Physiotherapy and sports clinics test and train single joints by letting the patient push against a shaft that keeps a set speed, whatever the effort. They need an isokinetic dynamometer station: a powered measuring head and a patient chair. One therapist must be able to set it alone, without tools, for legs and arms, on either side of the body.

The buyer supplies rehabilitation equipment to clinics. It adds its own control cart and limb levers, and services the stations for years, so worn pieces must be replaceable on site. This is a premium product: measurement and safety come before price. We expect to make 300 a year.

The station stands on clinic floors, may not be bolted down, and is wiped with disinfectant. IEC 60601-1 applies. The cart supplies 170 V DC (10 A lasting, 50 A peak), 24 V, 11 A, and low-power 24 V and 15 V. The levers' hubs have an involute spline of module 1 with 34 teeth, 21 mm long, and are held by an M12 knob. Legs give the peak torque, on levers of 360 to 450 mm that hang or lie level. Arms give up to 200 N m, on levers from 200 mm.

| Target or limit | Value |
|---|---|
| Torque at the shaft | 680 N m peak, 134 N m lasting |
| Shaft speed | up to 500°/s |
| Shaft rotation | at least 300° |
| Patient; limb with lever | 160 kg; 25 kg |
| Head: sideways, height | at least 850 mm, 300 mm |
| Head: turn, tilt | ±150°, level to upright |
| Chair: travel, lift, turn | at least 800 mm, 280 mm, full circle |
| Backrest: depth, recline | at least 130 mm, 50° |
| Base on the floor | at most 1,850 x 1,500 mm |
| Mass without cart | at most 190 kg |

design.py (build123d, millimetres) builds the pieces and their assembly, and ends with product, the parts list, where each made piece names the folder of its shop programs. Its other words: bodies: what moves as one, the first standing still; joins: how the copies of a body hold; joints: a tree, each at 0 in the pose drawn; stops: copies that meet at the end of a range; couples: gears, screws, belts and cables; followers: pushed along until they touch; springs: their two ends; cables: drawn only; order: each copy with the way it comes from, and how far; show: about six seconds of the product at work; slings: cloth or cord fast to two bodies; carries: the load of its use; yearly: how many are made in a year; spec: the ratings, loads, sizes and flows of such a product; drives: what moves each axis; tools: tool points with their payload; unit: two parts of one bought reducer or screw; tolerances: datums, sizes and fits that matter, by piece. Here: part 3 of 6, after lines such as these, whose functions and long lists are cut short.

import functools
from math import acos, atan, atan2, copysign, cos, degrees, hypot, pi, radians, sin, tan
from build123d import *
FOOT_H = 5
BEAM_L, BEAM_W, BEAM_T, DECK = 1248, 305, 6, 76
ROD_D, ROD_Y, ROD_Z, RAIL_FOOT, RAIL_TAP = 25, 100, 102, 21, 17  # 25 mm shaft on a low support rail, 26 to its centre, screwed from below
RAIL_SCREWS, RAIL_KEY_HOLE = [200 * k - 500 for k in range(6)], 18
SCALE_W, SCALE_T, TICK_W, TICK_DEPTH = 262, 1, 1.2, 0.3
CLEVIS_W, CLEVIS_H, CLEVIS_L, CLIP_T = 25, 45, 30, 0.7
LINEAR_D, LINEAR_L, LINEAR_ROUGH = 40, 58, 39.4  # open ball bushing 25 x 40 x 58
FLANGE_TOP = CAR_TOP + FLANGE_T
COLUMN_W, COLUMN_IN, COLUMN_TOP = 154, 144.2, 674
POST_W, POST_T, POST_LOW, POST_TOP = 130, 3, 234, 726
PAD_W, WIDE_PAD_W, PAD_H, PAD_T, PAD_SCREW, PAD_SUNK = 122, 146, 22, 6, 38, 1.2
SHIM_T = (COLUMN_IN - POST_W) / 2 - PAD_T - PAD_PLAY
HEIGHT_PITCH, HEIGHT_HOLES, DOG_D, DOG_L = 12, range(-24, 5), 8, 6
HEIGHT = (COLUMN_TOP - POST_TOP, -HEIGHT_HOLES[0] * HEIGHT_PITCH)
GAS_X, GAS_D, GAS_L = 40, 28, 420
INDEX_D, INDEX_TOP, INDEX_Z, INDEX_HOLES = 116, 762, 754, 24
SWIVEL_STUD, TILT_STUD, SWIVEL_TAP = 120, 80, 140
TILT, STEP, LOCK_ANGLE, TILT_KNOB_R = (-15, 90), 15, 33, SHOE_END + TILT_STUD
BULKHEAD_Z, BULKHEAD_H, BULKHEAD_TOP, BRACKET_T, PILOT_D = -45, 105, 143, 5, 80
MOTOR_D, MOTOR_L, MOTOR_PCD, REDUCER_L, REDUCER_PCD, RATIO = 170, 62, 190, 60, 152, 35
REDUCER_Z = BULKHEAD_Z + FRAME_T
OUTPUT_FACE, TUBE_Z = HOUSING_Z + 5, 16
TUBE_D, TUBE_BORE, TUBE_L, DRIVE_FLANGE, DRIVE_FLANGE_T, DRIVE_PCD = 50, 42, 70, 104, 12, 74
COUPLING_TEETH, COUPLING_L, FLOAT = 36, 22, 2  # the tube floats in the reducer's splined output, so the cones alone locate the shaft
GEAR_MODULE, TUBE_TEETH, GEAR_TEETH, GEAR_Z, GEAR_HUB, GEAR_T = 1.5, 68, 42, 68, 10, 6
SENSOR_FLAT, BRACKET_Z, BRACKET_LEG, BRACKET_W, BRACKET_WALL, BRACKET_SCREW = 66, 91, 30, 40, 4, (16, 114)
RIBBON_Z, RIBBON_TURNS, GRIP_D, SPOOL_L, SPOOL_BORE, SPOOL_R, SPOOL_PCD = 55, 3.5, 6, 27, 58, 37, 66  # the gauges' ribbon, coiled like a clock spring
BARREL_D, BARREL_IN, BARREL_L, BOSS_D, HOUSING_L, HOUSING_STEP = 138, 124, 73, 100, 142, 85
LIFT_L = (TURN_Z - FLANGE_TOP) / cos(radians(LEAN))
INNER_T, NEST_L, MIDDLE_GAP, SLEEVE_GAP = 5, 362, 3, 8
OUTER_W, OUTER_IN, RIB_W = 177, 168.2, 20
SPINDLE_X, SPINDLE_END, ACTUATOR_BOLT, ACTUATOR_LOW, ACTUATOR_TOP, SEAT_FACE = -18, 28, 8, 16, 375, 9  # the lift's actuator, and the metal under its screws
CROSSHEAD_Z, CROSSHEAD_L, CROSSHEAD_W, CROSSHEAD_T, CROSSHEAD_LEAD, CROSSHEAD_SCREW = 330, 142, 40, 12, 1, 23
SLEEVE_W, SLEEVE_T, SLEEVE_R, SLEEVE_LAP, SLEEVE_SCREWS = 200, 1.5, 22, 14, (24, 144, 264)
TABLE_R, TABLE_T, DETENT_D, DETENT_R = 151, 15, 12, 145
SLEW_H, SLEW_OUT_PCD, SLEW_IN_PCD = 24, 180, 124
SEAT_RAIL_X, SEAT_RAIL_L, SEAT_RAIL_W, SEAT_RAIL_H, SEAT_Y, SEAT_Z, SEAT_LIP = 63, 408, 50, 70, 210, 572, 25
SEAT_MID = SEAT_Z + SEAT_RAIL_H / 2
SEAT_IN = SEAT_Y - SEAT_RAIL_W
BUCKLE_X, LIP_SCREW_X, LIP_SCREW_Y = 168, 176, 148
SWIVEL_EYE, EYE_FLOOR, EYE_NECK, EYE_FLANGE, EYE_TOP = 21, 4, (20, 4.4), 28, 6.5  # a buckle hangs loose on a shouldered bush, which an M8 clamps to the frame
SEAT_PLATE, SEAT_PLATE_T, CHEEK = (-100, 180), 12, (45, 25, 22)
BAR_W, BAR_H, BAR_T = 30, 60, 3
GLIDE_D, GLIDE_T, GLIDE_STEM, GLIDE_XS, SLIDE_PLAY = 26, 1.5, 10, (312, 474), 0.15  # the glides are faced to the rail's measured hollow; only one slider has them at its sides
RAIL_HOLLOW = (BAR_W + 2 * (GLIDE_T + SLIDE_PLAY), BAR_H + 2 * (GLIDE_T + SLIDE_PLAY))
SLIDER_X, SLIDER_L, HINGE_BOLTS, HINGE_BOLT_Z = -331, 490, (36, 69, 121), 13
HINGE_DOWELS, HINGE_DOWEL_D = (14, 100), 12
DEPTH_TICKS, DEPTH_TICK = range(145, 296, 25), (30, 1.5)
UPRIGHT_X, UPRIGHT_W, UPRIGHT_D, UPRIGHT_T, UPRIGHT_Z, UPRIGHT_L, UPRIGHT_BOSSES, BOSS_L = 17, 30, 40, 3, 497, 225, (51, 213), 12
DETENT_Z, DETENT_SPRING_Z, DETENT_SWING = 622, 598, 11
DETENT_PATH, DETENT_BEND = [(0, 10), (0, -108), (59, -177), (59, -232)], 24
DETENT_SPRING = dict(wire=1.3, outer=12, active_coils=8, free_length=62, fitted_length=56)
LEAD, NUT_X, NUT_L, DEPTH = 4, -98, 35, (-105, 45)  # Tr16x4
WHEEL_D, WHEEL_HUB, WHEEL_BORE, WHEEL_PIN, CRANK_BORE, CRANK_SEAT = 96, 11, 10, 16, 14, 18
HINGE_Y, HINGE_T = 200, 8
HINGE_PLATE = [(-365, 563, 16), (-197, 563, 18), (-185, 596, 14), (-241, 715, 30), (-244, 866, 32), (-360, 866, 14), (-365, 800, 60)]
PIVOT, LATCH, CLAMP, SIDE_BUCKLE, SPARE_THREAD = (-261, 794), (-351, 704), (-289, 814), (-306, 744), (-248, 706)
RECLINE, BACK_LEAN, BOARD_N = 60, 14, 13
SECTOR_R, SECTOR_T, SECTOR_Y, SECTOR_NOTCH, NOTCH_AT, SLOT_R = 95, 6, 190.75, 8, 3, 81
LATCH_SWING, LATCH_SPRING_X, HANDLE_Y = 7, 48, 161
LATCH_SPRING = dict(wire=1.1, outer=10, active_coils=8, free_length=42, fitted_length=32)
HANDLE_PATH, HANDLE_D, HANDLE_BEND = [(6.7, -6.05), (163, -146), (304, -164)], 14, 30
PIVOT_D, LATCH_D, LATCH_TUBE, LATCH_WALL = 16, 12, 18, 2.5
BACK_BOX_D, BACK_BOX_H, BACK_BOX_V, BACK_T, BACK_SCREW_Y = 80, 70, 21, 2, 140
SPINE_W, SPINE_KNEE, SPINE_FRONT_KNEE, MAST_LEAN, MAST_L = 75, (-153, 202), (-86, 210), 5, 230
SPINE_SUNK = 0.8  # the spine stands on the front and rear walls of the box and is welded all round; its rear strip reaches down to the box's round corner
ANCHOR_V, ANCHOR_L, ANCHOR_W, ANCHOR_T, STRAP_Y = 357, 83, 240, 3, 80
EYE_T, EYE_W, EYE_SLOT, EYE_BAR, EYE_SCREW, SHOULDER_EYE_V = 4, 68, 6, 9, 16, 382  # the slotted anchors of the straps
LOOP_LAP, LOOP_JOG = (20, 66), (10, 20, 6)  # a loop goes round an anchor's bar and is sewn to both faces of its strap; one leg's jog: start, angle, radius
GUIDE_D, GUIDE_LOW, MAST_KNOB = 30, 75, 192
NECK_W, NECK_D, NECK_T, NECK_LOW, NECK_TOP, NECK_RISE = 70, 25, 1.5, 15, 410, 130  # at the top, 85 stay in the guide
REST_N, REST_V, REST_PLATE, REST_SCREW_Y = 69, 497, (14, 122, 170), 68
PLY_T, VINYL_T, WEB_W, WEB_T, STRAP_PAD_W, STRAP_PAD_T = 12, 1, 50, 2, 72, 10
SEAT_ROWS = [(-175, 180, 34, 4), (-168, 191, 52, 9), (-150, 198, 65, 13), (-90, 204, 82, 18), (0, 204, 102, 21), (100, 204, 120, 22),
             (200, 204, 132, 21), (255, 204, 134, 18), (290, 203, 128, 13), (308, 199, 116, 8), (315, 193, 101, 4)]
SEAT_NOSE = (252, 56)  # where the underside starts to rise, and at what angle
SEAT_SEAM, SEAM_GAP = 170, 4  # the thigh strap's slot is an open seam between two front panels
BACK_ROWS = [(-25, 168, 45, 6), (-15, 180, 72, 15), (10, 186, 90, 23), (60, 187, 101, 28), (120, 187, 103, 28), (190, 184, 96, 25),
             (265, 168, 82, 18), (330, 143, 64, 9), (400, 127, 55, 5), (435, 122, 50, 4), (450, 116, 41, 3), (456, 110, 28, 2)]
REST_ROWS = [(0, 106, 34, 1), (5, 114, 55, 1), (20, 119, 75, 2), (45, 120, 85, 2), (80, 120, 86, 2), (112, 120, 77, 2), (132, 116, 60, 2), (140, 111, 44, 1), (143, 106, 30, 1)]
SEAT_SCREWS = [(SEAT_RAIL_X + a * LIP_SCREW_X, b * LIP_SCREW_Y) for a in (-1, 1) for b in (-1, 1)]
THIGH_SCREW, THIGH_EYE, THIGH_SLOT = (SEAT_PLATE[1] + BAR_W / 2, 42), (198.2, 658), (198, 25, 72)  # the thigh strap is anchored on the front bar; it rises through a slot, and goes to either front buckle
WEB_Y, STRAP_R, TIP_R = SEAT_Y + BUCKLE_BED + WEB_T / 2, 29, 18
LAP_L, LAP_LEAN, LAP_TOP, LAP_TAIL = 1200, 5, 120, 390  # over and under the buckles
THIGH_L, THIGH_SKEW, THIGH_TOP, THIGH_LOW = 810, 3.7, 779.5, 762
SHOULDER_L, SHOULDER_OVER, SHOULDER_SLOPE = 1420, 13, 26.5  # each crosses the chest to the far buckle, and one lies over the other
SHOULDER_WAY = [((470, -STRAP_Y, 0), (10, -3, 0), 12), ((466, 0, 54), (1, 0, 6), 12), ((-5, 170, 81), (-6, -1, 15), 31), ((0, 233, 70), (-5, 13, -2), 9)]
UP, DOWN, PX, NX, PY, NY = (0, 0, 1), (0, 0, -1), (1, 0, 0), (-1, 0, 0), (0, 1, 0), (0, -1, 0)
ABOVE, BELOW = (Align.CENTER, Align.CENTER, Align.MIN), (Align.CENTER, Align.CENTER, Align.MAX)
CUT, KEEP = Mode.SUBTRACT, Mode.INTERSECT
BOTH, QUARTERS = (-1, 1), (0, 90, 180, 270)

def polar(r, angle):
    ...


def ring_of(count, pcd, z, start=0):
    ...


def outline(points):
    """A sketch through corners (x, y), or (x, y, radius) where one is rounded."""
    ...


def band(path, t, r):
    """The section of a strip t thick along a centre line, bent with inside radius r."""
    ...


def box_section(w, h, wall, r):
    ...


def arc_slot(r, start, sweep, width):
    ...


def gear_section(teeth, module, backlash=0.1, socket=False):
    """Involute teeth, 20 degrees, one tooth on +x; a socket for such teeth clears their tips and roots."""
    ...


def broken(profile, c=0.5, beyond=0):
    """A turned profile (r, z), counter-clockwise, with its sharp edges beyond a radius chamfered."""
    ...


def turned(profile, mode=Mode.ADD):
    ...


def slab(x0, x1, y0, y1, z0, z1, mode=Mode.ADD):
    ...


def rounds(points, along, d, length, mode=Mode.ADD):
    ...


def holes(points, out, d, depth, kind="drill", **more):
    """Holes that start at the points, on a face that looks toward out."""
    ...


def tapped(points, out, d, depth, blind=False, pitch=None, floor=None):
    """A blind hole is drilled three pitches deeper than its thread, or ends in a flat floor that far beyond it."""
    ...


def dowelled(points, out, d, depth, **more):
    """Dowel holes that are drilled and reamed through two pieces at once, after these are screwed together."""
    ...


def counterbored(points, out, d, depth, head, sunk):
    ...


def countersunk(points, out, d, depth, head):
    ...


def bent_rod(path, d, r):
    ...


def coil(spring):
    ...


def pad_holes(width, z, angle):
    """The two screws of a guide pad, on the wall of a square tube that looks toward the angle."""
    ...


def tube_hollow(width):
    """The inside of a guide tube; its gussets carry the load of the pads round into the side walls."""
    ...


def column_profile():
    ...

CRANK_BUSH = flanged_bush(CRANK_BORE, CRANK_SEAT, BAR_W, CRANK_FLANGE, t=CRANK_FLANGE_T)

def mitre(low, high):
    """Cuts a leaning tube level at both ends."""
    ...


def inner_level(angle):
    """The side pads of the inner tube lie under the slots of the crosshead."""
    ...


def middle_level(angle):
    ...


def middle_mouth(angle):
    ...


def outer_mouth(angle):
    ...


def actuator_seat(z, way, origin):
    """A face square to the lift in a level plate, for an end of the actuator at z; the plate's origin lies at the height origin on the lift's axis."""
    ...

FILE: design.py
def make_crosshead():  # it clears the middle tube by 1.1 a side, and carries it on the heads of the two screws in its ends
    with BuildPart() as p:
        Box(CROSSHEAD_W, CROSSHEAD_L, CROSSHEAD_T, align=ABOVE)
        chamfer(p.edges().filter_by(Axis.X).group_by(Axis.Z)[-1], CROSSHEAD_LEAD)
        holes([(0, 0, CROSSHEAD_T)], UP, SPINDLE_END + 2, CROSSHEAD_T, "flat")
        counterbored([(0, s * CROSSHEAD_SCREW, CROSSHEAD_T) for s in BOTH], UP, 5.5, CROSSHEAD_T, 10, 5.5)
        for s in BOTH:
            tapped([(0, s * CROSSHEAD_L / 2, CROSSHEAD_T / 2)], (0, s, 0), 6, 14, blind=True)
    return p.part


def crosshead_slot():
    half = CROSSHEAD_W / 2 + 2
    return outline([(SPINDLE_X - half, CROSSHEAD_Z - 2, 5.5), (SPINDLE_X + half, CROSSHEAD_Z - 2, 5.5), (SPINDLE_X + half, NEST_L + 25), (SPINDLE_X - half, NEST_L + 25)])


def inner_profile():
    return box_section(POST_W, POST_W, INNER_T, 4)


def make_inner_tube():
    with BuildPart() as p:
        extrude(inner_profile(), 2 * LIFT_L, both=True)
        mitre(0, NEST_L)
        extrude(Plane.XZ * crosshead_slot(), POST_W, both=True, mode=CUT)
        for angle in QUARTERS:
            tapped(*pad_holes(POST_W, inner_level(angle), angle), 5, INNER_T)
    return p.part


def make_middle_tube():
    wall = (COLUMN_W - COLUMN_IN) / 2
    with BuildPart() as p:
        extrude(column_profile(), 2 * LIFT_L, both=True)
        mitre(MIDDLE_GAP, NEST_L)
        for angle in QUARTERS:
            countersunk(*pad_holes(COLUMN_W, middle_mouth(angle), angle), 4.5, wall, 9.4)
            tapped(*pad_holes(COLUMN_W, middle_level(angle), angle), 5, wall)
        for s in BOTH:
            holes([(SPINDLE_X, s * COLUMN_W / 2, CROSSHEAD_Z + CROSSHEAD_T / 2)], (0, s, 0), 10.2, wall)
    return p.part


RIB_Y = SLEEVE_W / 2 - 2 * SLEEVE_T


def outer_profile():
    with BuildSketch() as s:
        RectangleRounded(OUTER_W, OUTER_W, 4)
        Rectangle(RIB_W, 2 * RIB_Y)
        add(tube_hollow(OUTER_IN), mode=CUT)
    return s.sketch


def make_outer_tube():
    with BuildPart() as p:
        extrude(outer_profile(), 2 * LIFT_L, both=True)
        mitre(SLEEVE_GAP, LIFT_L)
        for angle in QUARTERS:
            countersunk(*pad_holes(OUTER_W, outer_mouth(angle), angle), 4.5, (OUTER_W - OUTER_IN) / 2, 9.4)
        for s in BOTH:
            tapped([(0, s * RIB_Y, z) for z in SLEEVE_SCREWS], (0, s, 0), 5, RIB_Y - OUTER_IN / 2)
    return p.part


def sleeve_path(way):
    """Half of the pedestal's sleeve, toward way along x; the rear half laps over the front one."""
    x, y = way * (SLEEVE_W - SLEEVE_T) / 2, RIB_Y + (1 - way / 2) * SLEEVE_T
    return [(-way * SLEEVE_LAP, -y), (x, -y), (x, y), (-way * SLEEVE_LAP, y)]


def sleeve(way):
    path = sleeve_path(way)
    with BuildPart() as p:
        extrude(band(path, SLEEVE_T, SLEEVE_R), 2 * LIFT_L, both=True)
        mitre(SLEEVE_GAP, LIFT_L - 2)
        for s in BOTH:
            holes([(0, s * (path[-1][1] + SLEEVE_T / 2), z) for z in SLEEVE_SCREWS], (0, s, 0), 6, SLEEVE_T)
    return p.part


def make_front_sleeve():
    return sleeve(1)


def make_rear_sleeve():
    return sleeve(-1)


def make_index_table():
    with BuildPart() as p:
        with BuildSketch():
            Circle(TABLE_R)
            with PolarLocations(TABLE_R, INDEX_HOLES):
                SlotOverall(4 * (TABLE_R - DETENT_R), DETENT_D + 0.4, mode=CUT)
        extrude(amount=TABLE_T)
        tapped(ring_of(12, SLEW_OUT_PCD, TABLE_T), UP, 6, TABLE_T)
        actuator_seat(ACTUATOR_TOP, -1, LIFT_L)
    return p.part


# =========================================================================== seat
def rail_profile():
    """x across, from the rail's outer face inward; y up from its middle."""
    h = SEAT_RAIL_H / 2
    with BuildSketch() as s:
        add(outline([(0, -h, 2), (SEAT_RAIL_W, -h), (SEAT_RAIL_W, h - 4), (SEAT_RAIL_W + SEAT_LIP, h - 4), (SEAT_RAIL_W + SEAT_LIP, h), (0, h, 2)]))
        with Locations((SEAT_RAIL_W / 2, 0)):
            Rectangle(*RAIL_HOLLOW, mode=CUT)
    return s.sketch


def make_seat_rail():
    with BuildPart() as p:
        extrude(Plane.YZ * rail_profile(), SEAT_RAIL_L / 2, both=True)
        tapped([(s * BUCKLE_X, 0, 0) for s in BOTH], NY, 8, (SEAT_RAIL_W - RAIL_HOLLOW[0]) / 2)
        holes([(s * LIP_SCREW_X, SEAT_Y - LIP_SCREW_Y, SEAT_RAIL_H / 2) for s in BOTH], UP, 6.6, 4)
    return p.part


BUCKLE_BUSH = broken([(4.25, 0), (EYE_NECK[0] / 2, 0), (EYE_NECK[0] / 2, EYE_NECK[1]), (EYE_FLANGE / 2, EYE_NECK[1]), (EYE_FLANGE / 2, EYE_TOP),
                      (8.96, EYE_TOP), (4.25, EYE_TOP - 4.71)], 0.3)  # countersunk for ISO 10642


def make_buckle_bush():
    with BuildPart() as p:
        turned(BUCKLE_BUSH)
    return p.part


NUT_SCREWS = [(NUT_X + NUT_L / 2, s * 20) for s in BOTH]


def make_seat_plate():
    far = DETENT_R + (DETENT_Z - SEAT_Z) * tan(radians(DETENT_SWING)) + DETENT_D / 2 / cos(radians(DETENT_SWING))
    with BuildPart() as p:
        with BuildSketch():
            add(outline([(SEAT_PLATE[0], -SEAT_IN), (SEAT_PLATE[1], -SEAT_IN), (SEAT_PLATE[1], SEAT_IN), (SEAT_PLATE[0], SEAT_IN)]))
            add(outline([(x, y, 2) for x, y in ((DETENT_R - 8, -6.2), (far, -6.2), (far, 6.2), (DETENT_R - 8, 6.2))]), mode=CUT)
            Circle(40, mode=CUT)
        extrude(amount=SEAT_PLATE_T)
        holes(ring_of(6, SLEW_IN_PCD, SEAT_PLATE_T, 30), UP, 9, SEAT_PLATE_T)
        tapped([(x, y, SEAT_PLATE_T) for x, y in NUT_SCREWS], UP, 6, SEAT_PLATE_T)
    return p.part


def bar_profile():
    return box_section(BAR_W, BAR_H, BAR_T, 2)


def make_front_bar():
    with BuildPart() as p:
        extrude(Plane.XZ * bar_profile(), SEAT_IN, both=True)
        holes([(-BAR_W / 2, 0, DETENT_SPRING_Z - SEAT_Z - BAR_H / 2)], NX, DETENT_SPRING["outer"] + 1.5, BAR_T)
        for s in BOTH:
            holes([(0, THIGH_SCREW[1], s * BAR_H / 2)], (0, 0, s), 20, BAR_T)
    return p.part


THIGH_BOSS = broken([(0, -BAR_H - 3), (12, -BAR_H - 3), (12, -BAR_H), (9.9, -BAR_H), (9.9, 0), (0, 0)])


def make_thigh_boss():  # through the front bar, its collar welded under it
    with BuildPart() as p:
        turned(THIGH_BOSS)
        tapped([(0, 0, 0)], UP, 8, 19, blind=True)
    return p.part


def eye_slot():
    """x runs along the strap, from the anchor's bar."""
    y = WEB_W / 2 + 1
    return outline([(-EYE_SLOT, -y, 1), (0, -y, 1), (0, y, 1), (-EYE_SLOT, y, 1)])


THIGH_FRAME = Plane((THIGH_EYE[0], THIGH_SLOT[1] - WEB_T / 2, THIGH_EYE[1]), (sin(radians(THIGH_SKEW)), 0, cos(radians(THIGH_SKEW))), PY)
THIGH_FOOT = SEAT_Z + BAR_H + EYE_T / 2
THIGH_PATH = [(THIGH_SCREW[1] + EYE_SCREW, THIGH_FOOT), (THIGH_FRAME.origin.Y, THIGH_FOOT), (THIGH_FRAME.origin.Y, THIGH_EYE[1] + 2 * EYE_BAR)]


def make_thigh_anchor():  # an angle; its bar lies square to the strap, and takes 1 kN at 680 N m
    with BuildPart() as p:
        extrude(Plane.YZ.offset(THIGH_SLOT[0]) * band(THIGH_PATH, EYE_T, EYE_T), EYE_W / 2, both=True)
        split(bisect_by=Plane(THIGH_FRAME.from_local_coords((EYE_BAR, 0)), z_dir=THIGH_FRAME.x_dir), keep=Keep.BOTTOM)
        fillet(p.edges().filter_by(Axis.Y).sort_by(Axis.Z)[-2:] + p.edges().filter_by(Axis.Z).group_by(Axis.Y)[-1], 6)
        extrude(THIGH_FRAME * eye_slot(), EYE_T, both=True, mode=CUT)
        holes([(*THIGH_SCREW, THIGH_FOOT + EYE_T / 2)], UP, 9, EYE_T)
    return p.part


def make_detent_lug():
    high = DETENT_Z - SEAT_Z - SEAT_PLATE_T
    with BuildPart() as p:
        extrude(outline([(-20, -high), (20, -high), (11, 11, 8), (-11, 11, 8)]), 6)
        holes([(0, 0, 6)], UP, 5.1, 6)
    return p.part


def make_detent_cheek():  # guides the lever down to the index table
    with BuildPart() as p:
        Box(*CHEEK, align=BELOW)
    return p.part


def make_detent_lever():
    with BuildPart() as p:
        bent_rod(DETENT_PATH, DETENT_D, DETENT_BEND)
        holes([(0, DETENT_D / 2, 0)], PY, 5, DETENT_D, "press")
        holes([(DETENT_D / 2, 0, DETENT_SPRING_Z - DETENT_Z)], PX, 5, DETENT_D, "press")
    return p.part


def make_detent_spring():
    return coil(DETENT_SPRING)


def upright_profile():
    return box_section(UPRIGHT_W, UPRIGHT_D, UPRIGHT_T, 3)


def make_upright():  # takes the shanks of the limb supports
    with BuildPart() as p:
        extrude(upright_profile(), UPRIGHT_L)
        holes([(UPRIGHT_W / 2, 0, z) for z in UPRIGHT_BOSSES], PX, 9, UPRIGHT_T)
    return p.part


KNOB_BOSS = broken([(0, 0), (11, 0), (11, BOSS_L), (0, BOSS_L)])


def make_upright_boss():
    with BuildPart() as p:
        turned(KNOB_BOSS)
        tapped([(0, 0, BOSS_L)], UP, 8, BOSS_L)
    return p.part


def make_mast_boss():
    return make_upright_boss()


def slider_profile():
    """x outward from the inner face; the outer wall is thick, for the hinge plate's screws."""
    with BuildSketch() as s:
        with Locations((BAR_W / 2, 0)):
            RectangleRounded(BAR_W, BAR_H, 0.5)
        with Locations((BAR_W / 2 - 2, 0)):
            RectangleRounded(BAR_W - 12, BAR_H - 12, 1.5, mode=CUT)
    return s.sketch


SPRING_SEAT = (LATCH[0] + LATCH_SPRING_X - SLIDER_X, SECTOR_Y + SECTOR_T / 2 - HINGE_Y + BAR_W)


GLIDE_FACES = [((BAR_W / 2, BAR_H / 2), UP, 6), ((BAR_W / 2, -BAR_H / 2), DOWN, 6), ((0, 0), NY, 4), ((BAR_W, 0), PY, 8)]  # place, way out, wall


def make_slider():
    with BuildPart() as p:
        extrude(Plane.YZ * slider_profile(), SLIDER_L, dir=PX)
        tapped([(x, BAR_W, s * HINGE_BOLT_Z) for x in HINGE_BOLTS for s in BOTH], PY, 8, 8)
        dowelled([(x, BAR_W, 0) for x in HINGE_DOWELS], PY, HINGE_DOWEL_D, 8)
        for place, out, wall in GLIDE_FACES:
            holes([(x, *place) for x in GLIDE_XS], out, GLIDE_STEM, wall, "press")
        for s in BOTH:
            holes([(*SPRING_SEAT, s * BAR_H / 2)], (0, 0, s), LATCH_SPRING["outer"] + 0.5, 2, "flat")
        with BuildSketch(Plane.XZ.offset(-BAR_W)):
            with Locations(*[(x, 0) for x in DEPTH_TICKS]):
                SlotOverall(*DEPTH_TICK, rotation=90)
        extrude(amount=TICK_DEPTH, mode=CUT)
    return p.part


GLIDE = broken([(0, -4), (GLIDE_STEM / 2 + 0.04, -4), (GLIDE_STEM / 2 + 0.04, 0), (GLIDE_D / 2, 0), (GLIDE_D / 2, GLIDE_T), (0, GLIDE_T)], 0.4)


def make_glide():
    with BuildPart() as p:
        turned(GLIDE)
    return p.part


def make_rear_bar():
    with BuildPart() as p:
        extrude(Plane.XZ * bar_profile(), HINGE_Y - BAR_W, both=True)
        holes([(BAR_W / 2, 0, 0)], PX, CRANK_SEAT, BAR_W, "press")
    return p.part


def make_crank_bush():
    with BuildPart() as p:
        turned(CRANK_BUSH)
    return p.part


HINGE_SCREWS = [(SLIDER_X + x, SEAT_MID - HINGE_BOLT_Z) for x in HINGE_BOLTS]
STOP_SCREW = (PIVOT[0] - SLOT_R, PIVOT[1])


HINGE_PINS = [(SLIDER_X + x, SEAT_MID) for x in HINGE_DOWELS]


def make_hinge_plate():
    """Its origin is the recline pivot."""
    here = lambda points: [(x - PIVOT[0], z - PIVOT[1], HINGE_T) for x, z in points]
    with BuildPart() as p:
        extrude(outline([(x - PIVOT[0], z - PIVOT[1], r) for x, z, r in HINGE_PLATE]), HINGE_T)
        holes(here([PIVOT, LATCH, *HINGE_SCREWS]), UP, 8.5, HINGE_T)
        dowelled(here(HINGE_PINS), UP, HINGE_DOWEL_D, HINGE_T)  # the dowels end flush
        tapped(here([STOP_SCREW, CLAMP, SIDE_BUCKLE]), UP, 8, HINGE_T)
        tapped(here([SPARE_THREAD]), UP, 6, HINGE_T)  # a spare, closed by a screw
    return p.part


def tie_rod(d):
    with BuildPart() as p:
        Cylinder(d / 2, 2 * HINGE_Y)
        for s in BOTH:
            tapped([(0, 0, s * HINGE_Y)], (0, 0, s), 8, 16, blind=True)
    return p.part


def make_pivot_rod():
    return tie_rod(PIVOT_D)


def make_latch_rod():
    return tie_rod(LATCH_D)


def make_latch_tube():
    with BuildPart() as p:
        Cylinder(LATCH_TUBE / 2, 2 * SECTOR_Y)
        Cylinder(LATCH_TUBE / 2 - LATCH_WALL, 2 * SECTOR_Y, mode=CUT)
    return p.part

LATCH_SEAT = SEAT_MID + BAR_H / 2 - 2 + LATCH_SPRING["fitted_length"] - LATCH[1]


def make_latch_arm():
    notch = Pos(PIVOT[0] - LATCH[0], PIVOT[1] - LATCH[1]) * Rot(0, 0, -NOTCH_AT)
    tooth = [tuple((notch * Pos(x, -r)).position)[:2] for x, r in ((-4.8, SECTOR_R + 2), (-4.4, SECTOR_R - SECTOR_NOTCH), (4.4, SECTOR_R - SECTOR_NOTCH), (4.8, SECTOR_R + 2))]
    x = LATCH_SPRING_X
    with BuildPart() as p:
        with BuildSketch():
            Circle(13)
            add(outline([(0, 13), (56, -6), *tooth, (98, -8, 2), (98, -20, 4), (x + 10, LATCH_SEAT, 3), (x + 2, LATCH_SEAT), (x + 2, LATCH_SEAT - 8),
                         (x - 2, LATCH_SEAT - 8), (x - 2, LATCH_SEAT), (x - 10, LATCH_SEAT, 3), (-5, -12)]))
        extrude(amount=SECTOR_T)
        holes([(0, 0, SECTOR_T)], UP, LATCH_D + 0.25, SECTOR_T)
    return p.part


def make_latch_handle():
    with BuildPart() as p:
        bent_rod(HANDLE_PATH, HANDLE_D, HANDLE_BEND)
    return p.part


def make_latch_spring():
    return coil(LATCH_SPRING)


# =========================================================================== back
def board_point(n, v):
    """From the back board's normal n and its length v to the back's x and z."""
    return n * cos(radians(BACK_LEAN)) - v * sin(radians(BACK_LEAN)), n * sin(radians(BACK_LEAN)) + v * cos(radians(BACK_LEAN))


def make_sector():
    slot = arc_slot(SLOT_R, 180 - RECLINE + 0.15, RECLINE - 0.3, 8.4)
    with BuildPart() as p:
        with BuildSketch():
            Circle(SECTOR_R)
            add(outline([(22, -120), (16, 0), (-3, 72), (-34, 96), (-34, 120), (120, 120), (120, -120)]), mode=CUT)
            add(slot, mode=CUT)
            with PolarLocations(SECTOR_R, 5, 270 - NOTCH_AT - RECLINE, 5 * STEP):
                Rectangle(2 * SECTOR_NOTCH, 10, mode=CUT)
        extrude(amount=SECTOR_T)
        holes([(0, 0, SECTOR_T)], UP, PIVOT_D + 0.25, SECTOR_T)
    return p.part


def back_box_profile():
    return box_section(BACK_BOX_D, BACK_BOX_H, BACK_T, 4)


def make_back_box():  # x is the board's normal, z its length
    with BuildPart() as p:
        extrude(Plane.XZ * back_box_profile(), SECTOR_Y, both=True)
        holes([(BACK_BOX_D / 2, s * BACK_SCREW_Y, 12) for s in BOTH], PX, 6.6, BACK_T)
        holes([(-BACK_BOX_D / 2, s * BACK_SCREW_Y, 12) for s in BOTH], NX, 12, BACK_T)
    return p.part


def mast_point(x, z):
    a = radians(MAST_LEAN)
    return SPINE_KNEE[0] + x * cos(a) + z * sin(a), SPINE_KNEE[1] - x * sin(a) + z * cos(a)


SPINE_FOOT = BACK_BOX_V + BACK_BOX_H / 2
SPINE_REAR = [board_point(BOARD_N - BACK_BOX_D, SPINE_FOOT), SPINE_KNEE, mast_point(0, MAST_L)]
SPINE_FRONT = [board_point(BOARD_N, SPINE_FOOT), SPINE_FRONT_KNEE, board_point(BOARD_N - ANCHOR_T, ANCHOR_V)]


def make_spine_side():
    top = board_point(BOARD_N - ANCHOR_T, ANCHOR_V + ANCHOR_L)
    with BuildPart() as p:
        extrude(outline([SPINE_REAR[0], (*SPINE_KNEE, 4), SPINE_REAR[2], top, SPINE_FRONT[2], (*SPINE_FRONT_KNEE, 2), SPINE_FRONT[0]]), BACK_T)
    return p.part


def beside(line, distance, early=0, short=0.5):
    """A line that runs at a distance to the right of the given one; it may start early, and ends short of it."""
    line = [Vector(p) for p in line]
    ways = [(b - a).normalized() for a, b in zip(line, line[1:])]
    right = lambda w: Vector(w.Y, -w.X) * distance
    inner = [p + (right(u) + right(v)) / (1 + u.dot(v)) for p, u, v in zip(line[1:], ways, ways[1:])]
    return [tuple(q)[:2] for q in (line[0] + right(ways[0]) - ways[0] * early, *inner, line[-1] + right(ways[-1]) - ways[-1] * short)]


REAR_STRIP, FRONT_STRIP = beside(SPINE_REAR, BACK_T / 2, SPINE_SUNK), beside(SPINE_FRONT, -BACK_T / 2)


def make_spine_rear():
    out = (-cos(radians(MAST_LEAN)), sin(radians(MAST_LEAN)), 0)
    with BuildPart() as p:
        extrude(band(REAR_STRIP, BACK_T, BACK_T), SPINE_W / 2, both=True)
        holes([(*mast_point(0, MAST_KNOB), 0)], out, 9, BACK_T)
    return p.part


def make_spine_front():
    with BuildPart() as p:
        extrude(band(FRONT_STRIP, BACK_T, BACK_T), SPINE_W / 2, both=True)
    return p.part


def make_anchor_plate():
    eye = SHOULDER_EYE_V - ANCHOR_V - ANCHOR_L / 2
    with BuildPart() as p:
        with BuildSketch():
            RectangleRounded(ANCHOR_L, ANCHOR_W, 6)
            with Locations(*[(eye + 7, s * STRAP_Y) for s in BOTH]):
                RectangleRounded(24, WEB_W + 4, 2, mode=CUT)  # room for the loop under an anchor
        extrude(amount=ANCHOR_T)
        holes([(eye - EYE_SCREW, s * STRAP_Y, ANCHOR_T) for s in BOTH], UP, 6.6, ANCHOR_T)
    return p.part


def make_shoulder_anchor():
    half = [(-EYE_SCREW - 9, 16, 8), (-EYE_SLOT - 5, EYE_W / 2, 6), (EYE_BAR, EYE_W / 2, 6)]
    with BuildPart() as p:
        extrude(outline(half + [(x, -y, r) for x, y, r in half[::-1]]), EYE_T / 2, both=True)
        extrude(eye_slot(), EYE_T, both=True, mode=CUT)
        holes([(-EYE_SCREW, 0, EYE_T / 2)], UP, 6.6, EYE_T)
    return p.part


def guide_profile():
    return box_section(GUIDE_D, SPINE_W, BACK_T, 2)


def make_neck_guide():
    with BuildPart() as p:
        extrude(guide_profile(), MAST_L - GUIDE_LOW)
        holes([(-GUIDE_D / 2, 0, MAST_KNOB - GUIDE_LOW)], NX, 9, BACK_T)
    return p.part


def neck_profile():
    return box_section(NECK_D, NECK_W, NECK_T, 2)


def neck_slot():
    """The knob's screw goes through it and clamps the front wall on the guide's; its ends are the stops"""
    return Pos(0, MAST_KNOB - NECK_RISE / 2 - NECK_LOW) * SlotOverall(NECK_RISE + 8, 8.4, rotation=90)


def make_neck():
    slot = neck_slot()
    with BuildPart() as p:
        extrude(neck_profile(), NECK_TOP - NECK_LOW)
        extrude(Plane.YZ * slot, NECK_D, dir=NX, mode=CUT)
    return p.part


NECK_X = GUIDE_D - NECK_D


def make_rest_gusset():
    low, high = (board_point(REST_N - ANCHOR_T, REST_V + v) for v in REST_PLATE[:2])
    with BuildPart() as p:
        extrude(outline([mast_point(NECK_X + 6, NECK_TOP - 108), mast_point(NECK_X + NECK_D, NECK_TOP - 108), low, high, mast_point(NECK_X + 6, NECK_TOP)]), BACK_T)
    return p.part


REST_MID = sum(REST_PLATE[:2]) / 2


def make_rest_plate():
    with BuildPart() as p:
        with BuildSketch():
            RectangleRounded(REST_PLATE[1] - REST_PLATE[0], REST_PLATE[2], 8)
        extrude(amount=ANCHOR_T)
        holes([(0, s * REST_SCREW_Y, ANCHOR_T) for s in BOTH], UP, 6.6, ANCHOR_T)
    return p.part


# =========================================================================== upholstery
def even(rows, count=26):
    """Rows at even steps on curves through the given ones that never overshoot them."""
    steps = [hypot(b[0] - a[0], 1.5 * (b[2] - a[2])) for a, b in zip(rows, rows[1:])]
    rates = [[(v - u) / h for u, v in zip(a, b)] for a, b, h in zip(rows, rows[1:], steps)]
    slopes = [rates[0], *([2 * p * q / (p + q) if p * q > 0 else 0 for p, q in zip(a, b)] for a, b in zip(rates, rates[1:])), rates[-1]]
    out = []
    for i in range(count):
        s, k = i * sum(steps) / (count - 1), 0
        while k < len(steps) - 1 and s > steps[k]:
            s, k = s - steps[k], k + 1
        t, h = s / steps[k], steps[k]
        out.append([(1 + 2 * t) * (1 - t) ** 2 * a + t * (1 - t) ** 2 * h * p + t * t * (3 - 2 * t) * b + t * t * (t - 1) * h * q
                    for a, b, p, q in zip(rows[k], rows[k + 1], slopes[k], slopes[k + 1])])
    return out


def cushion_section(x, half, high, dish, inset):
    """Side panel, piped edge, bolster and dished centre panel, sewn in that order."""
    r, seam, low = 0.2 * high + 4, 0.58 * half, -6 - inset
    w, h = half - inset, high - inset
    at = lambda y, z: Vector(x, y, z)
    edges = [Edge.make_line(at(-w, low), at(w, low)), Edge.make_three_point_arc(at(seam, h - dish - 1), at(0, h - dish), at(-seam, h - dish - 1))]
    for s in BOTH:
        side, edge = at(s * (w - 2), h - r + inset), at(s * (w - 2 - r + inset), h)
        edges += [Edge.make_line(at(s * w, low), side), Edge.make_tangent_arc(side, side - at(s * w, low), edge),
                  Edge.make_tangent_arc(edge, Vector(0, -s, -0.01), at(s * seam, h - dish - 1))]
    return Wire(edges)


@functools.cache
def cushion(name, inset):
    """The outside of a cushion, or what lies inset under it; it reaches below z = 0."""
    rows = even({"seat": SEAT_ROWS, "back": BACK_ROWS, "rest": REST_ROWS}[name])
    sections = []
    for k, (x, half, high, dish) in enumerate(rows):
        a, b = rows[max(k - 1, 0)], rows[min(k + 1, len(rows) - 1)]
        rise = atan2(b[2] - a[2], b[0] - a[0])
        shift = {0: 1, len(rows) - 1: -1}.get(k, sin(rise))
        sections.append(cushion_section(x + inset * shift, half, high + inset * (1 - cos(rise)), dish, inset))
    return Solid.make_loft(sections)


NOSE = Plane((SEAT_NOSE[0], 0, 0), z_dir=(-sin(radians(SEAT_NOSE[1])), 0, cos(radians(SEAT_NOSE[1]))))


def nose(inset):
    """The seat's outside with the slope under its nose."""
    return split(cushion("seat", inset), NOSE.offset(inset), Keep.TOP, Mode.PRIVATE)


def board_slot():
    x, y, length = THIGH_SLOT
    return outline([(x + a * length / 2, y + b, 5) for a, b in ((-1, -7), (1, -7), (1, 7), (-1, 7))])


def strap_blade():
    """The room for the thigh strap in the foam."""
    x, y, length = THIGH_SLOT
    with BuildPart() as p:
        with BuildSketch(Plane((x, y, PLY_T))):
            SlotOverall(length + 4, 12)
        extrude(amount=125, taper=1)
    return p.part


def vinyl(name, *seams):
    with BuildPart() as p:
        add(cushion(name, 0).cut(cushion(name, VINYL_T)))
        split(bisect_by=Plane.XY, keep=Keep.TOP)
        for plane in seams:
            split(bisect_by=plane, keep=Keep.TOP)
    return p.part


def backing(name, screws):
    """The panel that closes a cover, under the board."""
    with BuildPart() as p:
        extrude(section(nose(0) if name == "seat" else cushion(name, 0), Plane.XY, mode=Mode.PRIVATE), VINYL_T, dir=DOWN)
        holes([(x, y, 0) for x, y in screws], UP, 7, VINYL_T)
        if name == "seat":
            extrude(board_slot(), -VINYL_T, mode=CUT)
    return p.part


def make_nose_vinyl():
    outside, inside = nose(0), nose(VINYL_T)
    with BuildPart() as p:
        add(outside.cut(inside))
        split(bisect_by=Plane.YZ.offset(SEAT_NOSE[0]), keep=Keep.TOP)
    return p.part


def foam(name):
    with BuildPart() as p:
        add(cushion(name, VINYL_T))
        split(bisect_by=Plane.XY.offset(PLY_T), keep=Keep.TOP)
        if name == "seat":
            split(bisect_by=NOSE.offset(VINYL_T), keep=Keep.TOP)
            add(strap_blade(), mode=CUT)
    return p.part


def plywood(half, screws, slot=None):
    with BuildPart() as p:
        extrude(outline(half + [(x, -y, r) for x, y, r in half[::-1]]), PLY_T)
        holes([(x, y, 0) for x, y in screws], DOWN, 7.5, PLY_T)
        if slot:
            extrude(slot, PLY_T, mode=CUT)
    return p.part


BACK_SCREWS = [(v, s * y) for v, y in ((BACK_BOX_V + 12, BACK_SCREW_Y), (SHOULDER_EYE_V - EYE_SCREW, STRAP_Y)) for s in BOTH]
REST_SCREWS = [(REST_MID, s * REST_SCREW_Y) for s in BOTH]


def make_seat_board():
    return plywood([(-172, 190, 28), (-90, 202, 200), (SEAT_NOSE[0], 202, 8)], SEAT_SCREWS, board_slot())


def make_back_board():
    return plywood([(-22, 182, 45), (185, 181, 200), (265, 164, 200), (335, 137, 200), (453, 114, 25)], BACK_SCREWS)


def make_rest_board():
    return plywood([(3, 115, 28), (140, 115, 28)], REST_SCREWS)


def make_seat_foam():
    return foam("seat")


def make_back_foam():
    return foam("back")


def make_rest_foam():
    return foam("rest")


def make_seat_vinyl():
    return vinyl("seat", Plane((SEAT_SEAM, 0, 0), z_dir=NX))


def thigh_vinyl(side):
    """The seam between the two is left open for the thigh strap."""
    return vinyl("seat", Plane.YZ.offset(SEAT_SEAM), Plane((SEAT_NOSE[0], 0, 0), z_dir=NX), Plane((0, THIGH_SLOT[1] + side * SEAM_GAP / 2, 0), z_dir=(0, side, 0)))


def make_right_thigh_vinyl():
    return thigh_vinyl(-1)


def make_left_thigh_vinyl():
    return thigh_vinyl(1)


def make_back_vinyl():
    return vinyl("back")


def make_rest_vinyl():
    return vinyl("rest")


def make_seat_backing():
    return backing("seat", SEAT_SCREWS)


def make_back_backing():
    return backing("back", BACK_SCREWS)


def make_rest_backing():
    return backing("rest", REST_SCREWS)


class Web:
    """A straight strip that lies in flats and rolled folds. Its frame has x along it and z out of its face."""

    def __init__(self, frame, width=WEB_W, t=WEB_T):
        self.frame, self.width, self.t, self.length, self.tip = frame, width, t, 0, 0
        self.flats, self.folds, self.planes = [], [], []

    def neutral(self, r):
        return 0.38 if r <= self.t else 0.43 if r <= 3 * self.t else 0.5

    def run(self, length, skew=0):
        self.flats.append((self.frame, length, self.folds[-1][1] if self.folds else 0, skew))
        self.frame, self.length = self.frame * Pos(length, 0, 0), self.length + length
        return self

    def fold(self, run, skew, angle, r):
        """After a flat, it rolls toward its face by the angle, about a line that is skew degrees off square."""
        self.run(run, skew)
        along, axis = radians(abs(angle)) * (r + self.neutral(r) * self.t) / cos(radians(skew)), Pos(0, 0, copysign(r + self.t / 2, angle))
        count = round(abs(angle) / 15) + 2
        stations = [self.frame * Rot(0, 0, -skew) * Pos(0, along * sin(radians(skew)) * k / count, 0) * axis * Rot(0, -angle * k / count, 0) * axis.inverse() for k in range(count + 1)]
        self.folds.append((self.length + along / 2, skew, angle, r, stations))
        self.frame, self.length = stations[-1] * Rot(0, 0, skew), self.length + along
        return self

    def onto(self, point, normal, r):
        """It runs on until it meets a plane."""
        here = Plane(self.frame)
        p, n = here.to_local_coords(Vector(point)), here.to_local_coords(here.origin + Vector(normal).normalized())
        skew, angle = degrees(atan(-n.Y / n.X)), -copysign(degrees(acos(n.Z)), n.X)
        self.planes.append((Vector(point), Vector(normal).normalized(), r))
        return self.fold(p.dot(n) / n.X - (r + self.t / 2) * tan(radians(abs(angle) / 2)) / cos(radians(skew)), skew, angle, r)

    def to(self, point):
        """How far ahead a point lies."""
        return Plane(self.frame).to_local_coords(Vector(point)).X

    def cut(self, length):
        self.tip = TIP_R
        return self.run(length - self.length)

    def pad(self, flat, start, folds, end):
        """The pad on it, from that far along one of its flats, over some folds."""
        lift = (self.t + STRAP_PAD_T) / 2
        pad = Web(self.flats[flat][0] * Pos(start, 0, lift), STRAP_PAD_W, STRAP_PAD_T)
        for point, normal, r in self.planes[flat:flat + folds]:
            pad.onto(point + normal * lift, normal, r + self.t)
        return pad.run(end)

    def flat(self, length, first, last, tip=0):
        y, corner = self.width / 2, [tip] * bool(tip)
        return outline([(y * tan(radians(first)), y), (-y * tan(radians(first)), -y), (length - y * tan(radians(last)), -y, *corner), (length + y * tan(radians(last)), y, *corner)])


def strap(web):
    flats = [frame * web.flat(*sizes, web.tip * (k == len(web.folds))) for k, (frame, *sizes) in enumerate(web.flats)]
    rolls = [[station * Plane.YZ.location * Face.make_rect(web.width / cos(radians(skew)), web.t) for station in stations] for _, skew, _, _, stations in web.folds]
    with BuildPart() as p:
        for flat, sections in zip(flats, rolls + [None]):
            extrude(flat, web.t / 2, both=True)
            if sections:
                loft(sections)
    return p.part


IN_LOOP = Pos(LOOP_LAP[0], 0, WEB_T / 2)  # where a strap starts, from its anchor's bar


def shoulder_eye(side):
    return Plane((SHOULDER_EYE_V, -side * STRAP_Y, -VINYL_T - ANCHOR_T - EYE_T / 2), PX, DOWN).location


def loop_web():
    """Along one face of the strap, round the bar, and with a jog onto the other face; a box and cross of stitches goes through all three."""
    start, angle, r = LOOP_JOG
    slope = (EYE_T - WEB_T - (2 * r + WEB_T) * (1 - cos(radians(angle)))) / sin(radians(angle))
    web = Web(Plane((LOOP_LAP[1], 0, (EYE_T + WEB_T) / 2), NX, DOWN).location).fold(LOOP_LAP[1], 0, 180, EYE_T / 2).fold(start, 0, angle, r).fold(slope, 0, -angle, r)
    return web.run(web.to((LOOP_LAP[1], 0, 0)))


def lap_web():
    """From the tip of its right tail; the origin lies between its buckles."""
    web = Web(Plane((0, -WEB_Y, -LAP_TAIL), UP, NY).location)
    return web.onto((0, 0, LAP_TOP), UP, STRAP_R).onto((0, WEB_Y, 0), PY, STRAP_R).cut(LAP_L)


def thigh_web():
    """From its anchor; 330 mm hang beyond the buckle, and a thigh takes 180 to 290."""
    web = Web(THIGH_FRAME.location * IN_LOOP).onto((0, THIGH_SLOT[1], THIGH_LOW), (0, 1, 7), 11).onto((0, 0, THIGH_TOP), UP, STRAP_R).onto((0, -WEB_Y, 0), NY, STRAP_R)
    return web.fold(web.to((SEAT_RAIL_X + BUCKLE_X, -WEB_Y, SEAT_MID)) + 132, -75, -180, WEB_T).cut(THIGH_L)


def shoulder_web(side):
    """In the back cushion's axes, from its anchor to the buckle on that side; there it doubles back and hangs. It has 1,350 mm to give, and a chest takes 1,100."""
    web = Web(shoulder_eye(side) * IN_LOOP)
    over = side < 0
    for k, ((v, y, n), normal, r) in enumerate(SHOULDER_WAY):
        web.onto((v, side * y, n + SHOULDER_OVER * over * (k in (1, 2))), (normal[0], side * normal[1], normal[2]), r)
    web.onto((0, side * (HINGE_Y + HINGE_T + WEB_Y - SEAT_Y), 0), (0, side, 0), 8)
    n, v = polar(hypot(SIDE_BUCKLE[0] - PIVOT[0], SIDE_BUCKLE[1] - PIVOT[1]), degrees(atan2(SIDE_BUCKLE[1] - PIVOT[1], SIDE_BUCKLE[0] - PIVOT[0])) - BACK_LEAN)
    web.fold(web.to((v, 0, n - BOARD_N - VINYL_T)) + 36, 0, 180, WEB_T)
    return web.fold(20, side * (45 - SHOULDER_SLOPE / 2), -180, WEB_T).cut(SHOULDER_L)


def lap_pad_web():
    return lap_web().pad(0, LAP_TAIL + 45, 1, 170)


def thigh_pad_web():
    return thigh_web().pad(1, 45, 2, 90)


def shoulder_pad_web(side):
    return shoulder_web(side).pad(2, 75, 1, 40)


def make_strap_loop():
    return strap(loop_web())


def make_lap_strap():
    return strap(lap_web())


def make_lap_pad():
    return strap(lap_pad_web())


def make_thigh_strap():
    return strap(thigh_web())


def make_thigh_pad():
    return strap(thigh_pad_web())


def make_right_shoulder_strap():
    return strap(shoulder_web(1))


def make_left_shoulder_strap():
    return strap(shoulder_web(-1))


def make_right_shoulder_pad():
    return strap(shoulder_pad_web(1))


def make_left_shoulder_pad():
    return strap(shoulder_pad_web(-1))


# =========================================================================== bought parts
KEY = {3: 2.5, 4: 3, 5: 4, 6: 5, 8: 6, 10: 8, 12: 10}


def socket(across, top, depth):
    with BuildSketch(Plane.XY.offset(top)) as s:
        RegularPolygon(across / 2, 6, major_radius=False)
    extrude(s.sketch, -depth, mode=CUT)


def shank(d, length):
    return [(0, -length), (d * 0.42, -length), (d / 2, d * 0.08 - length)]


@functools.cache
def standard(name):
    """A screw, nut, pin or washer, by its name."""
    kind, size = name.split()
    d, length = (*map(float, size.lstrip("M").split("x")), 0)[:2]
    with BuildPart() as p:
        if kind == "ISO4762":
            r = {3: 5.5, 4: 7, 5: 8.5, 6: 10, 8: 13, 10: 16, 12: 18}[d] / 2
            turned([*shank(d, length), (d / 2, 0), (r, 0), (r, 0.9 * d), (r - 0.1 * d, d), (0, d)])
            socket(KEY[d], d, 0.55 * d)
        elif kind == "ISO7380":
            r, h = {3: 5.7, 4: 7.6, 5: 9.5, 6: 10.5, 8: 14}[d] / 2, 0.55 * d
            turned([*shank(d, length), (d / 2, 0), (r, 0), (r, 0.15 * h), (0.75 * r, 0.7 * h), (0.42 * r, h), (0, h)])
            socket(0.6 * d, h, 0.6 * h)
        elif kind == "ISO10642":
            turned([*shank(d, length), (d / 2, -0.62 * d), (1.12 * d, 0), (0, 0)])
            socket(0.6 * d, 0, 0.4 * d)
        elif kind == "ISO4017":
            turned([*shank(d, length), (d / 2, 0), (0, 0)])
            with BuildSketch():
                RegularPolygon({8: 13, 10: 16}[d] / 2, 6, major_radius=False)
            extrude(amount={8: 5.3, 10: 6.4}[d])
        elif kind == "ISO4026":
            turned([*shank(d, length), (d / 2, 0), (0, 0)])
            socket(d / 2, 0, 0.5 * d)
        elif kind == "ROD":
            turned([*shank(d, length), (d / 2, 0), (0, 0)])
        elif kind == "ORING":
            Torus((d + length) / 2, length / 2)
        elif kind == "INSERT":
            turned([(d / 2, -length), (d / 2 + 0.5, -length), (d / 2 + 0.5, 0), (d / 2, 0)])
        elif kind in ("ISO10511", "ISO4035", "ISO4032"):
            across, high, collar = {4: (7, 3.2, 1.8), 5: (8, 4.7, 1.5), 10: (16, 5 if kind == "ISO4035" else 8.4, 0)}[d]
            with BuildSketch():
                RegularPolygon(across / 2, 6, major_radius=False)
            extrude(amount=high)
            rounds([(0, 0, 0)], UP, 0.9 * across, high + collar)
            rounds([(0, 0, 0)], UP, d, high + collar, CUT)
        elif kind == "ISO2338":
            turned(broken([(0, 0), (d / 2, 0), (d / 2, length), (0, length)], 0.1 * d))
        elif kind == "ISO7089":
            bore, out, t = {6: (6.4, 12, 1.6), 8: (8.4, 16, 1.6), 10: (10.5, 20, 2), 12: (13, 24, 2.5), 16: (17, 30, 3)}[d]
            turned([(bore / 2, 0), (out / 2, 0), (out / 2, t), (bore / 2, t)])
        elif kind == "DIN6799":
            turned([(d / 2, 0), (d, 0), (d, CLIP_T), (d / 2, CLIP_T)])
            slab(0, d, -0.42 * d, 0.42 * d, 0, CLIP_T, CUT)
    return p.part


def lathe_part(*profile):
    with BuildPart() as p:
        turned(list(profile))
    return p.part


def tube_part(bore, outside, z0, z1):
    return lathe_part(*broken([(bore / 2, z0), (outside / 2, z0), (outside / 2, z1), (bore / 2, z1)], 0.3))


def make_foot():
    return lathe_part((0, -FOOT_H), (20, -FOOT_H), (20, -1), (18, 0), (5, 0), (5, 20), (0, 20))


RAIL_SUPPORT = ROD_Z - DECK - ROD_D / 2
RAIL_TAPS = [(x, 0, RAIL_SUPPORT) for x in RAIL_SCREWS]


def guide_rail(length):
    with BuildPart() as p:
        with BuildSketch(Plane.YZ):
            add(outline([(-RAIL_FOOT / 2, 0), (RAIL_FOOT / 2, 0), (RAIL_FOOT / 2, 4), (5, RAIL_SUPPORT + 1.5), (-5, RAIL_SUPPORT + 1.5), (-RAIL_FOOT / 2, 4)]))
            with Locations((0, ROD_Z - DECK)):
                Circle(ROD_D / 2)
        extrude(amount=length / 2, both=True)
        rounds(RAIL_TAPS, DOWN, 9, RAIL_SUPPORT, CUT)
        rounds(RAIL_TAPS, UP, 8, RAIL_TAP, CUT)
    return p.part


def make_lever_pin():  # z = 0 under its head
    groove, r = -CLEVIS_W - 0.1, 3.98
    return lathe_part((0, groove - 3), (r - 0.5, groove - 3), (r, groove - 2.5), (r, groove - CLIP_T - 0.05), (3, groove - CLIP_T - 0.05), (3, groove), (r, groove), (r, 0), (7, 0), (7, 3), (0, 3))


def make_linear_bearing():
    with BuildPart() as p:
        add(tube_part(ROD_D + 0.04, LINEAR_D - 0.02, 0, LINEAR_L))
        extrude(outline([(0, 4), (0, -4), (-25, -14), (-25, 14)]), LINEAR_L, mode=CUT)
    return p.part


def star_knob(d, lobes, z, high, stem):
    """A lobed grip from z up, on a stem given as a turned profile."""
    with BuildPart() as p:
        with BuildSketch(Plane.XY.offset(z + 0.35 * high)):
            Circle(d / 2)
            with PolarLocations(d / 2 + d * (0.36 if lobes == 4 else 0.1), lobes):
                Circle(d * (0.46 if lobes == 4 else 0.19), mode=CUT)
            fillet(vertices(), d * 0.09)
        extrude(amount=0.65 * high)
        fillet(p.faces().sort_by(Axis.Z)[-1].edges() + p.faces().sort_by(Axis.Z)[0].edges(), d * 0.06)
        turned([*stem, (stem[-1][0], z), (0.2 * d, z), (0.24 * d, z + 0.4 * high), (0, z + 0.4 * high)])
    return p.part


THRUST_STUD = [(0, 0), (3.5, 0), (4, 0.5), (4, 10), (6, 10)]  # M12 with the thrust point of DIN 6332


def make_swivel_knob():
    return star_knob(58, 6, SWIVEL_STUD, 24, THRUST_STUD)


def make_tilt_knob():
    return star_knob(66, 4, TILT_STUD, 28, THRUST_STUD)


def clamp_knob(reach):
    return star_knob(54, 6, reach, 22, [(0, 0), (3.3, 0), (4, 0.7)])


def make_height_handle():
    with BuildPart() as p:
        turned([(0, -DOG_L), (DOG_D / 2 - 0.7, -DOG_L), (DOG_D / 2, 0.7 - DOG_L), (DOG_D / 2, 0), (5.5, 0), (6, 0.5), (6, 33), (9, 33), (9, 48), (7, 50), (7, 68), (0, 68)])
        with Locations(Plane((0, 0, 62), z_dir=PY)):
            Cylinder(7.5, 56)
    return p.part


def make_clamp_lever():
    with BuildPart() as p:
        turned([(0, 0), (3.2, 0), (4, 0.8), (4, 17), (11, 17), (11, 40), (8, 44), (0, 44)])
        extrude(Pos(0, 0, 31) * Rot(0, -15, 0) * outline([(0, -8), (88, -6.5, 6), (88, 6.5, 6), (0, 8)]), 10)
    return p.part


def make_gland():
    return lathe_part((5.2, -8), (8, -8), (8, 0), (10.5, 0), (10.5, 3.5), (7.6, 3.5), (7.6, 5.5), (10.6, 5.5), (10.6, 19), (7.6, 25), (5.2, 25))


def pad_shim(width):
    with BuildPart() as p:
        with BuildSketch():
            RectangleRounded(width, PAD_H, 4)
        extrude(amount=SHIM_T)
        rounds([(s * PAD_SCREW, 0, 0) for s in BOTH], UP, 5.5, SHIM_T, CUT)
    return p.part


def make_gas_cylinder():  # z = 0 under the hub
    return lathe_part((5.05, -GAS_L), (GAS_D / 2, -GAS_L), (GAS_D / 2, 0), (4, 0), (4, 9), (0, 9), (0, -12), (5.05, -12))


def make_gas_rod():
    length = POST_TOP - FLANGE_TOP + HEIGHT[0] - 20
    return lathe_part((4, 0), (8, 0), (8, 20), (5, 20), (5, length), (0, length), (0, 14), (4, 14))


def lock_nut(thread, outside, high):
    with BuildPart() as p:
        add(tube_part(thread, outside, 0, high))
        with PolarLocations(outside / 2, 4, 45):
            Box(5, 6, high, align=ABOVE, mode=CUT)
    return p.part


def make_bumper():
    return lathe_part((0, -9), (2.5, -9), (2.5, 0), (11, 0), (11, 6), (8, 9), (4.5, 9), (4.5, 4), (0, 4))


def make_motor():  # z = 0 is its flange
    with BuildPart() as p:
        turned([(9.6, -MOTOR_L - 20), (55, -MOTOR_L - 20), (55, -MOTOR_L), (MOTOR_D / 2 - 3, -MOTOR_L), (MOTOR_D / 2, 3 - MOTOR_L), (MOTOR_D / 2, 0), (PILOT_D / 2 - 0.02, 0), (PILOT_D / 2 - 0.02, 3), (9.6, 3)])
        with PolarLocations(MOTOR_PCD / 2 - 5, 4):
            Box(28, 26, 12, align=BELOW)
        rounds(ring_of(4, MOTOR_PCD, 0), DOWN, 9, 12, CUT)
        slab(-45, -15, 58, 76, -MOTOR_L - 16, -MOTOR_L)  # terminal box
    return p.part


def make_motor_shaft():
    with BuildPart() as p:
        turned(broken([(0, -MOTOR_L - 36), (9.5, -MOTOR_L - 36), (9.5, 48), (0, 48)]))
        slab(6, 12, -3, 3, 22, 47)  # DIN 6885 key 6 x 6
    return p.part


def make_tachometer():
    return lathe_part((0, -18), (25, -18), (25, 0), (9.6, 0), (9.6, -16.2), (0, -16.2))


def make_reducer():  # z = 0 is its rear face
    with BuildPart() as p:
        turned([(17.6, -4), (PILOT_D / 2 - 0.02, -4), (PILOT_D / 2 - 0.02, 0), (MOTOR_D / 2, 0), (MOTOR_D / 2, REDUCER_L), (BARREL_IN / 2 - 0.02, REDUCER_L),
                (BARREL_IN / 2 - 0.02, REDUCER_L + 4), (DRIVE_FLANGE / 2 + 0.1, REDUCER_L + 4), (DRIVE_FLANGE / 2 + 0.1, 30), (17.6, 30)])
        rounds(ring_of(8, REDUCER_PCD, 0, 22.5), UP, 9, REDUCER_L, CUT)
    return p.part


def make_reducer_input():
    with BuildPart() as p:
        add(tube_part(19, 35, -3, 30))
        slab(6, 12.3, -3, 3, -3, 30, CUT)
    return p.part


def make_reducer_output():
    floor, socket_section = TUBE_Z - FLOAT - REDUCER_Z, gear_section(COUPLING_TEETH, GEAR_MODULE, 0, True)
    with BuildPart() as p:
        rounds([(0, 0, 30.1)], UP, DRIVE_FLANGE, OUTPUT_FACE - REDUCER_Z - 30.1)
        extrude(Plane.XY.offset(floor) * socket_section, OUTPUT_FACE - TUBE_Z + FLOAT, mode=CUT)
    return p.part


def make_gauge():  # a pair of grids at 45 degrees, with its terminals
    with BuildPart() as p:
        add(tube_part(TUBE_D, TUBE_D + 1.6, -6, 6))
        slab(20, 30, -6, 6, -6, 6, KEEP)
    return p.part


def make_potentiometer():
    return lathe_part((3.05, -10), (5, -10), (5, 0), (11, 0), (11, 24), (0, 24), (0, 10.1), (3.05, 10.1))


SENSOR_Z = BRACKET_Z + BRACKET_WALL


def make_potentiometer_shaft():
    with BuildPart() as p:
        rounds([(0, 0, 10)], DOWN, 6, SENSOR_Z + 10 - GEAR_Z)
        rounds([(3, 0, GEAR_Z + GEAR_HUB / 2 - SENSOR_Z)], NX, 2, 6, CUT)
    return p.part


def make_lead_grip():
    return lathe_part((0.6, -6), (GRIP_D / 2 + 0.2, -6), (GRIP_D / 2 + 0.2, 0), (4.5, 0), (4.5, 1.5), (0.6, 1.5))


def spacer(length, d=5, across=10):
    """A hexagon spacer: a stud below z = 0, a thread in its top."""
    with BuildPart() as p:
        with BuildSketch():
            RegularPolygon(across / 2, 6, major_radius=False)
        extrude(amount=length)
        rounds([(0, 0, 0)], DOWN, d, 1.6 * d)
        rounds([(0, 0, length)], DOWN, d, min(2 * d, length - 2), CUT)
    return p.part
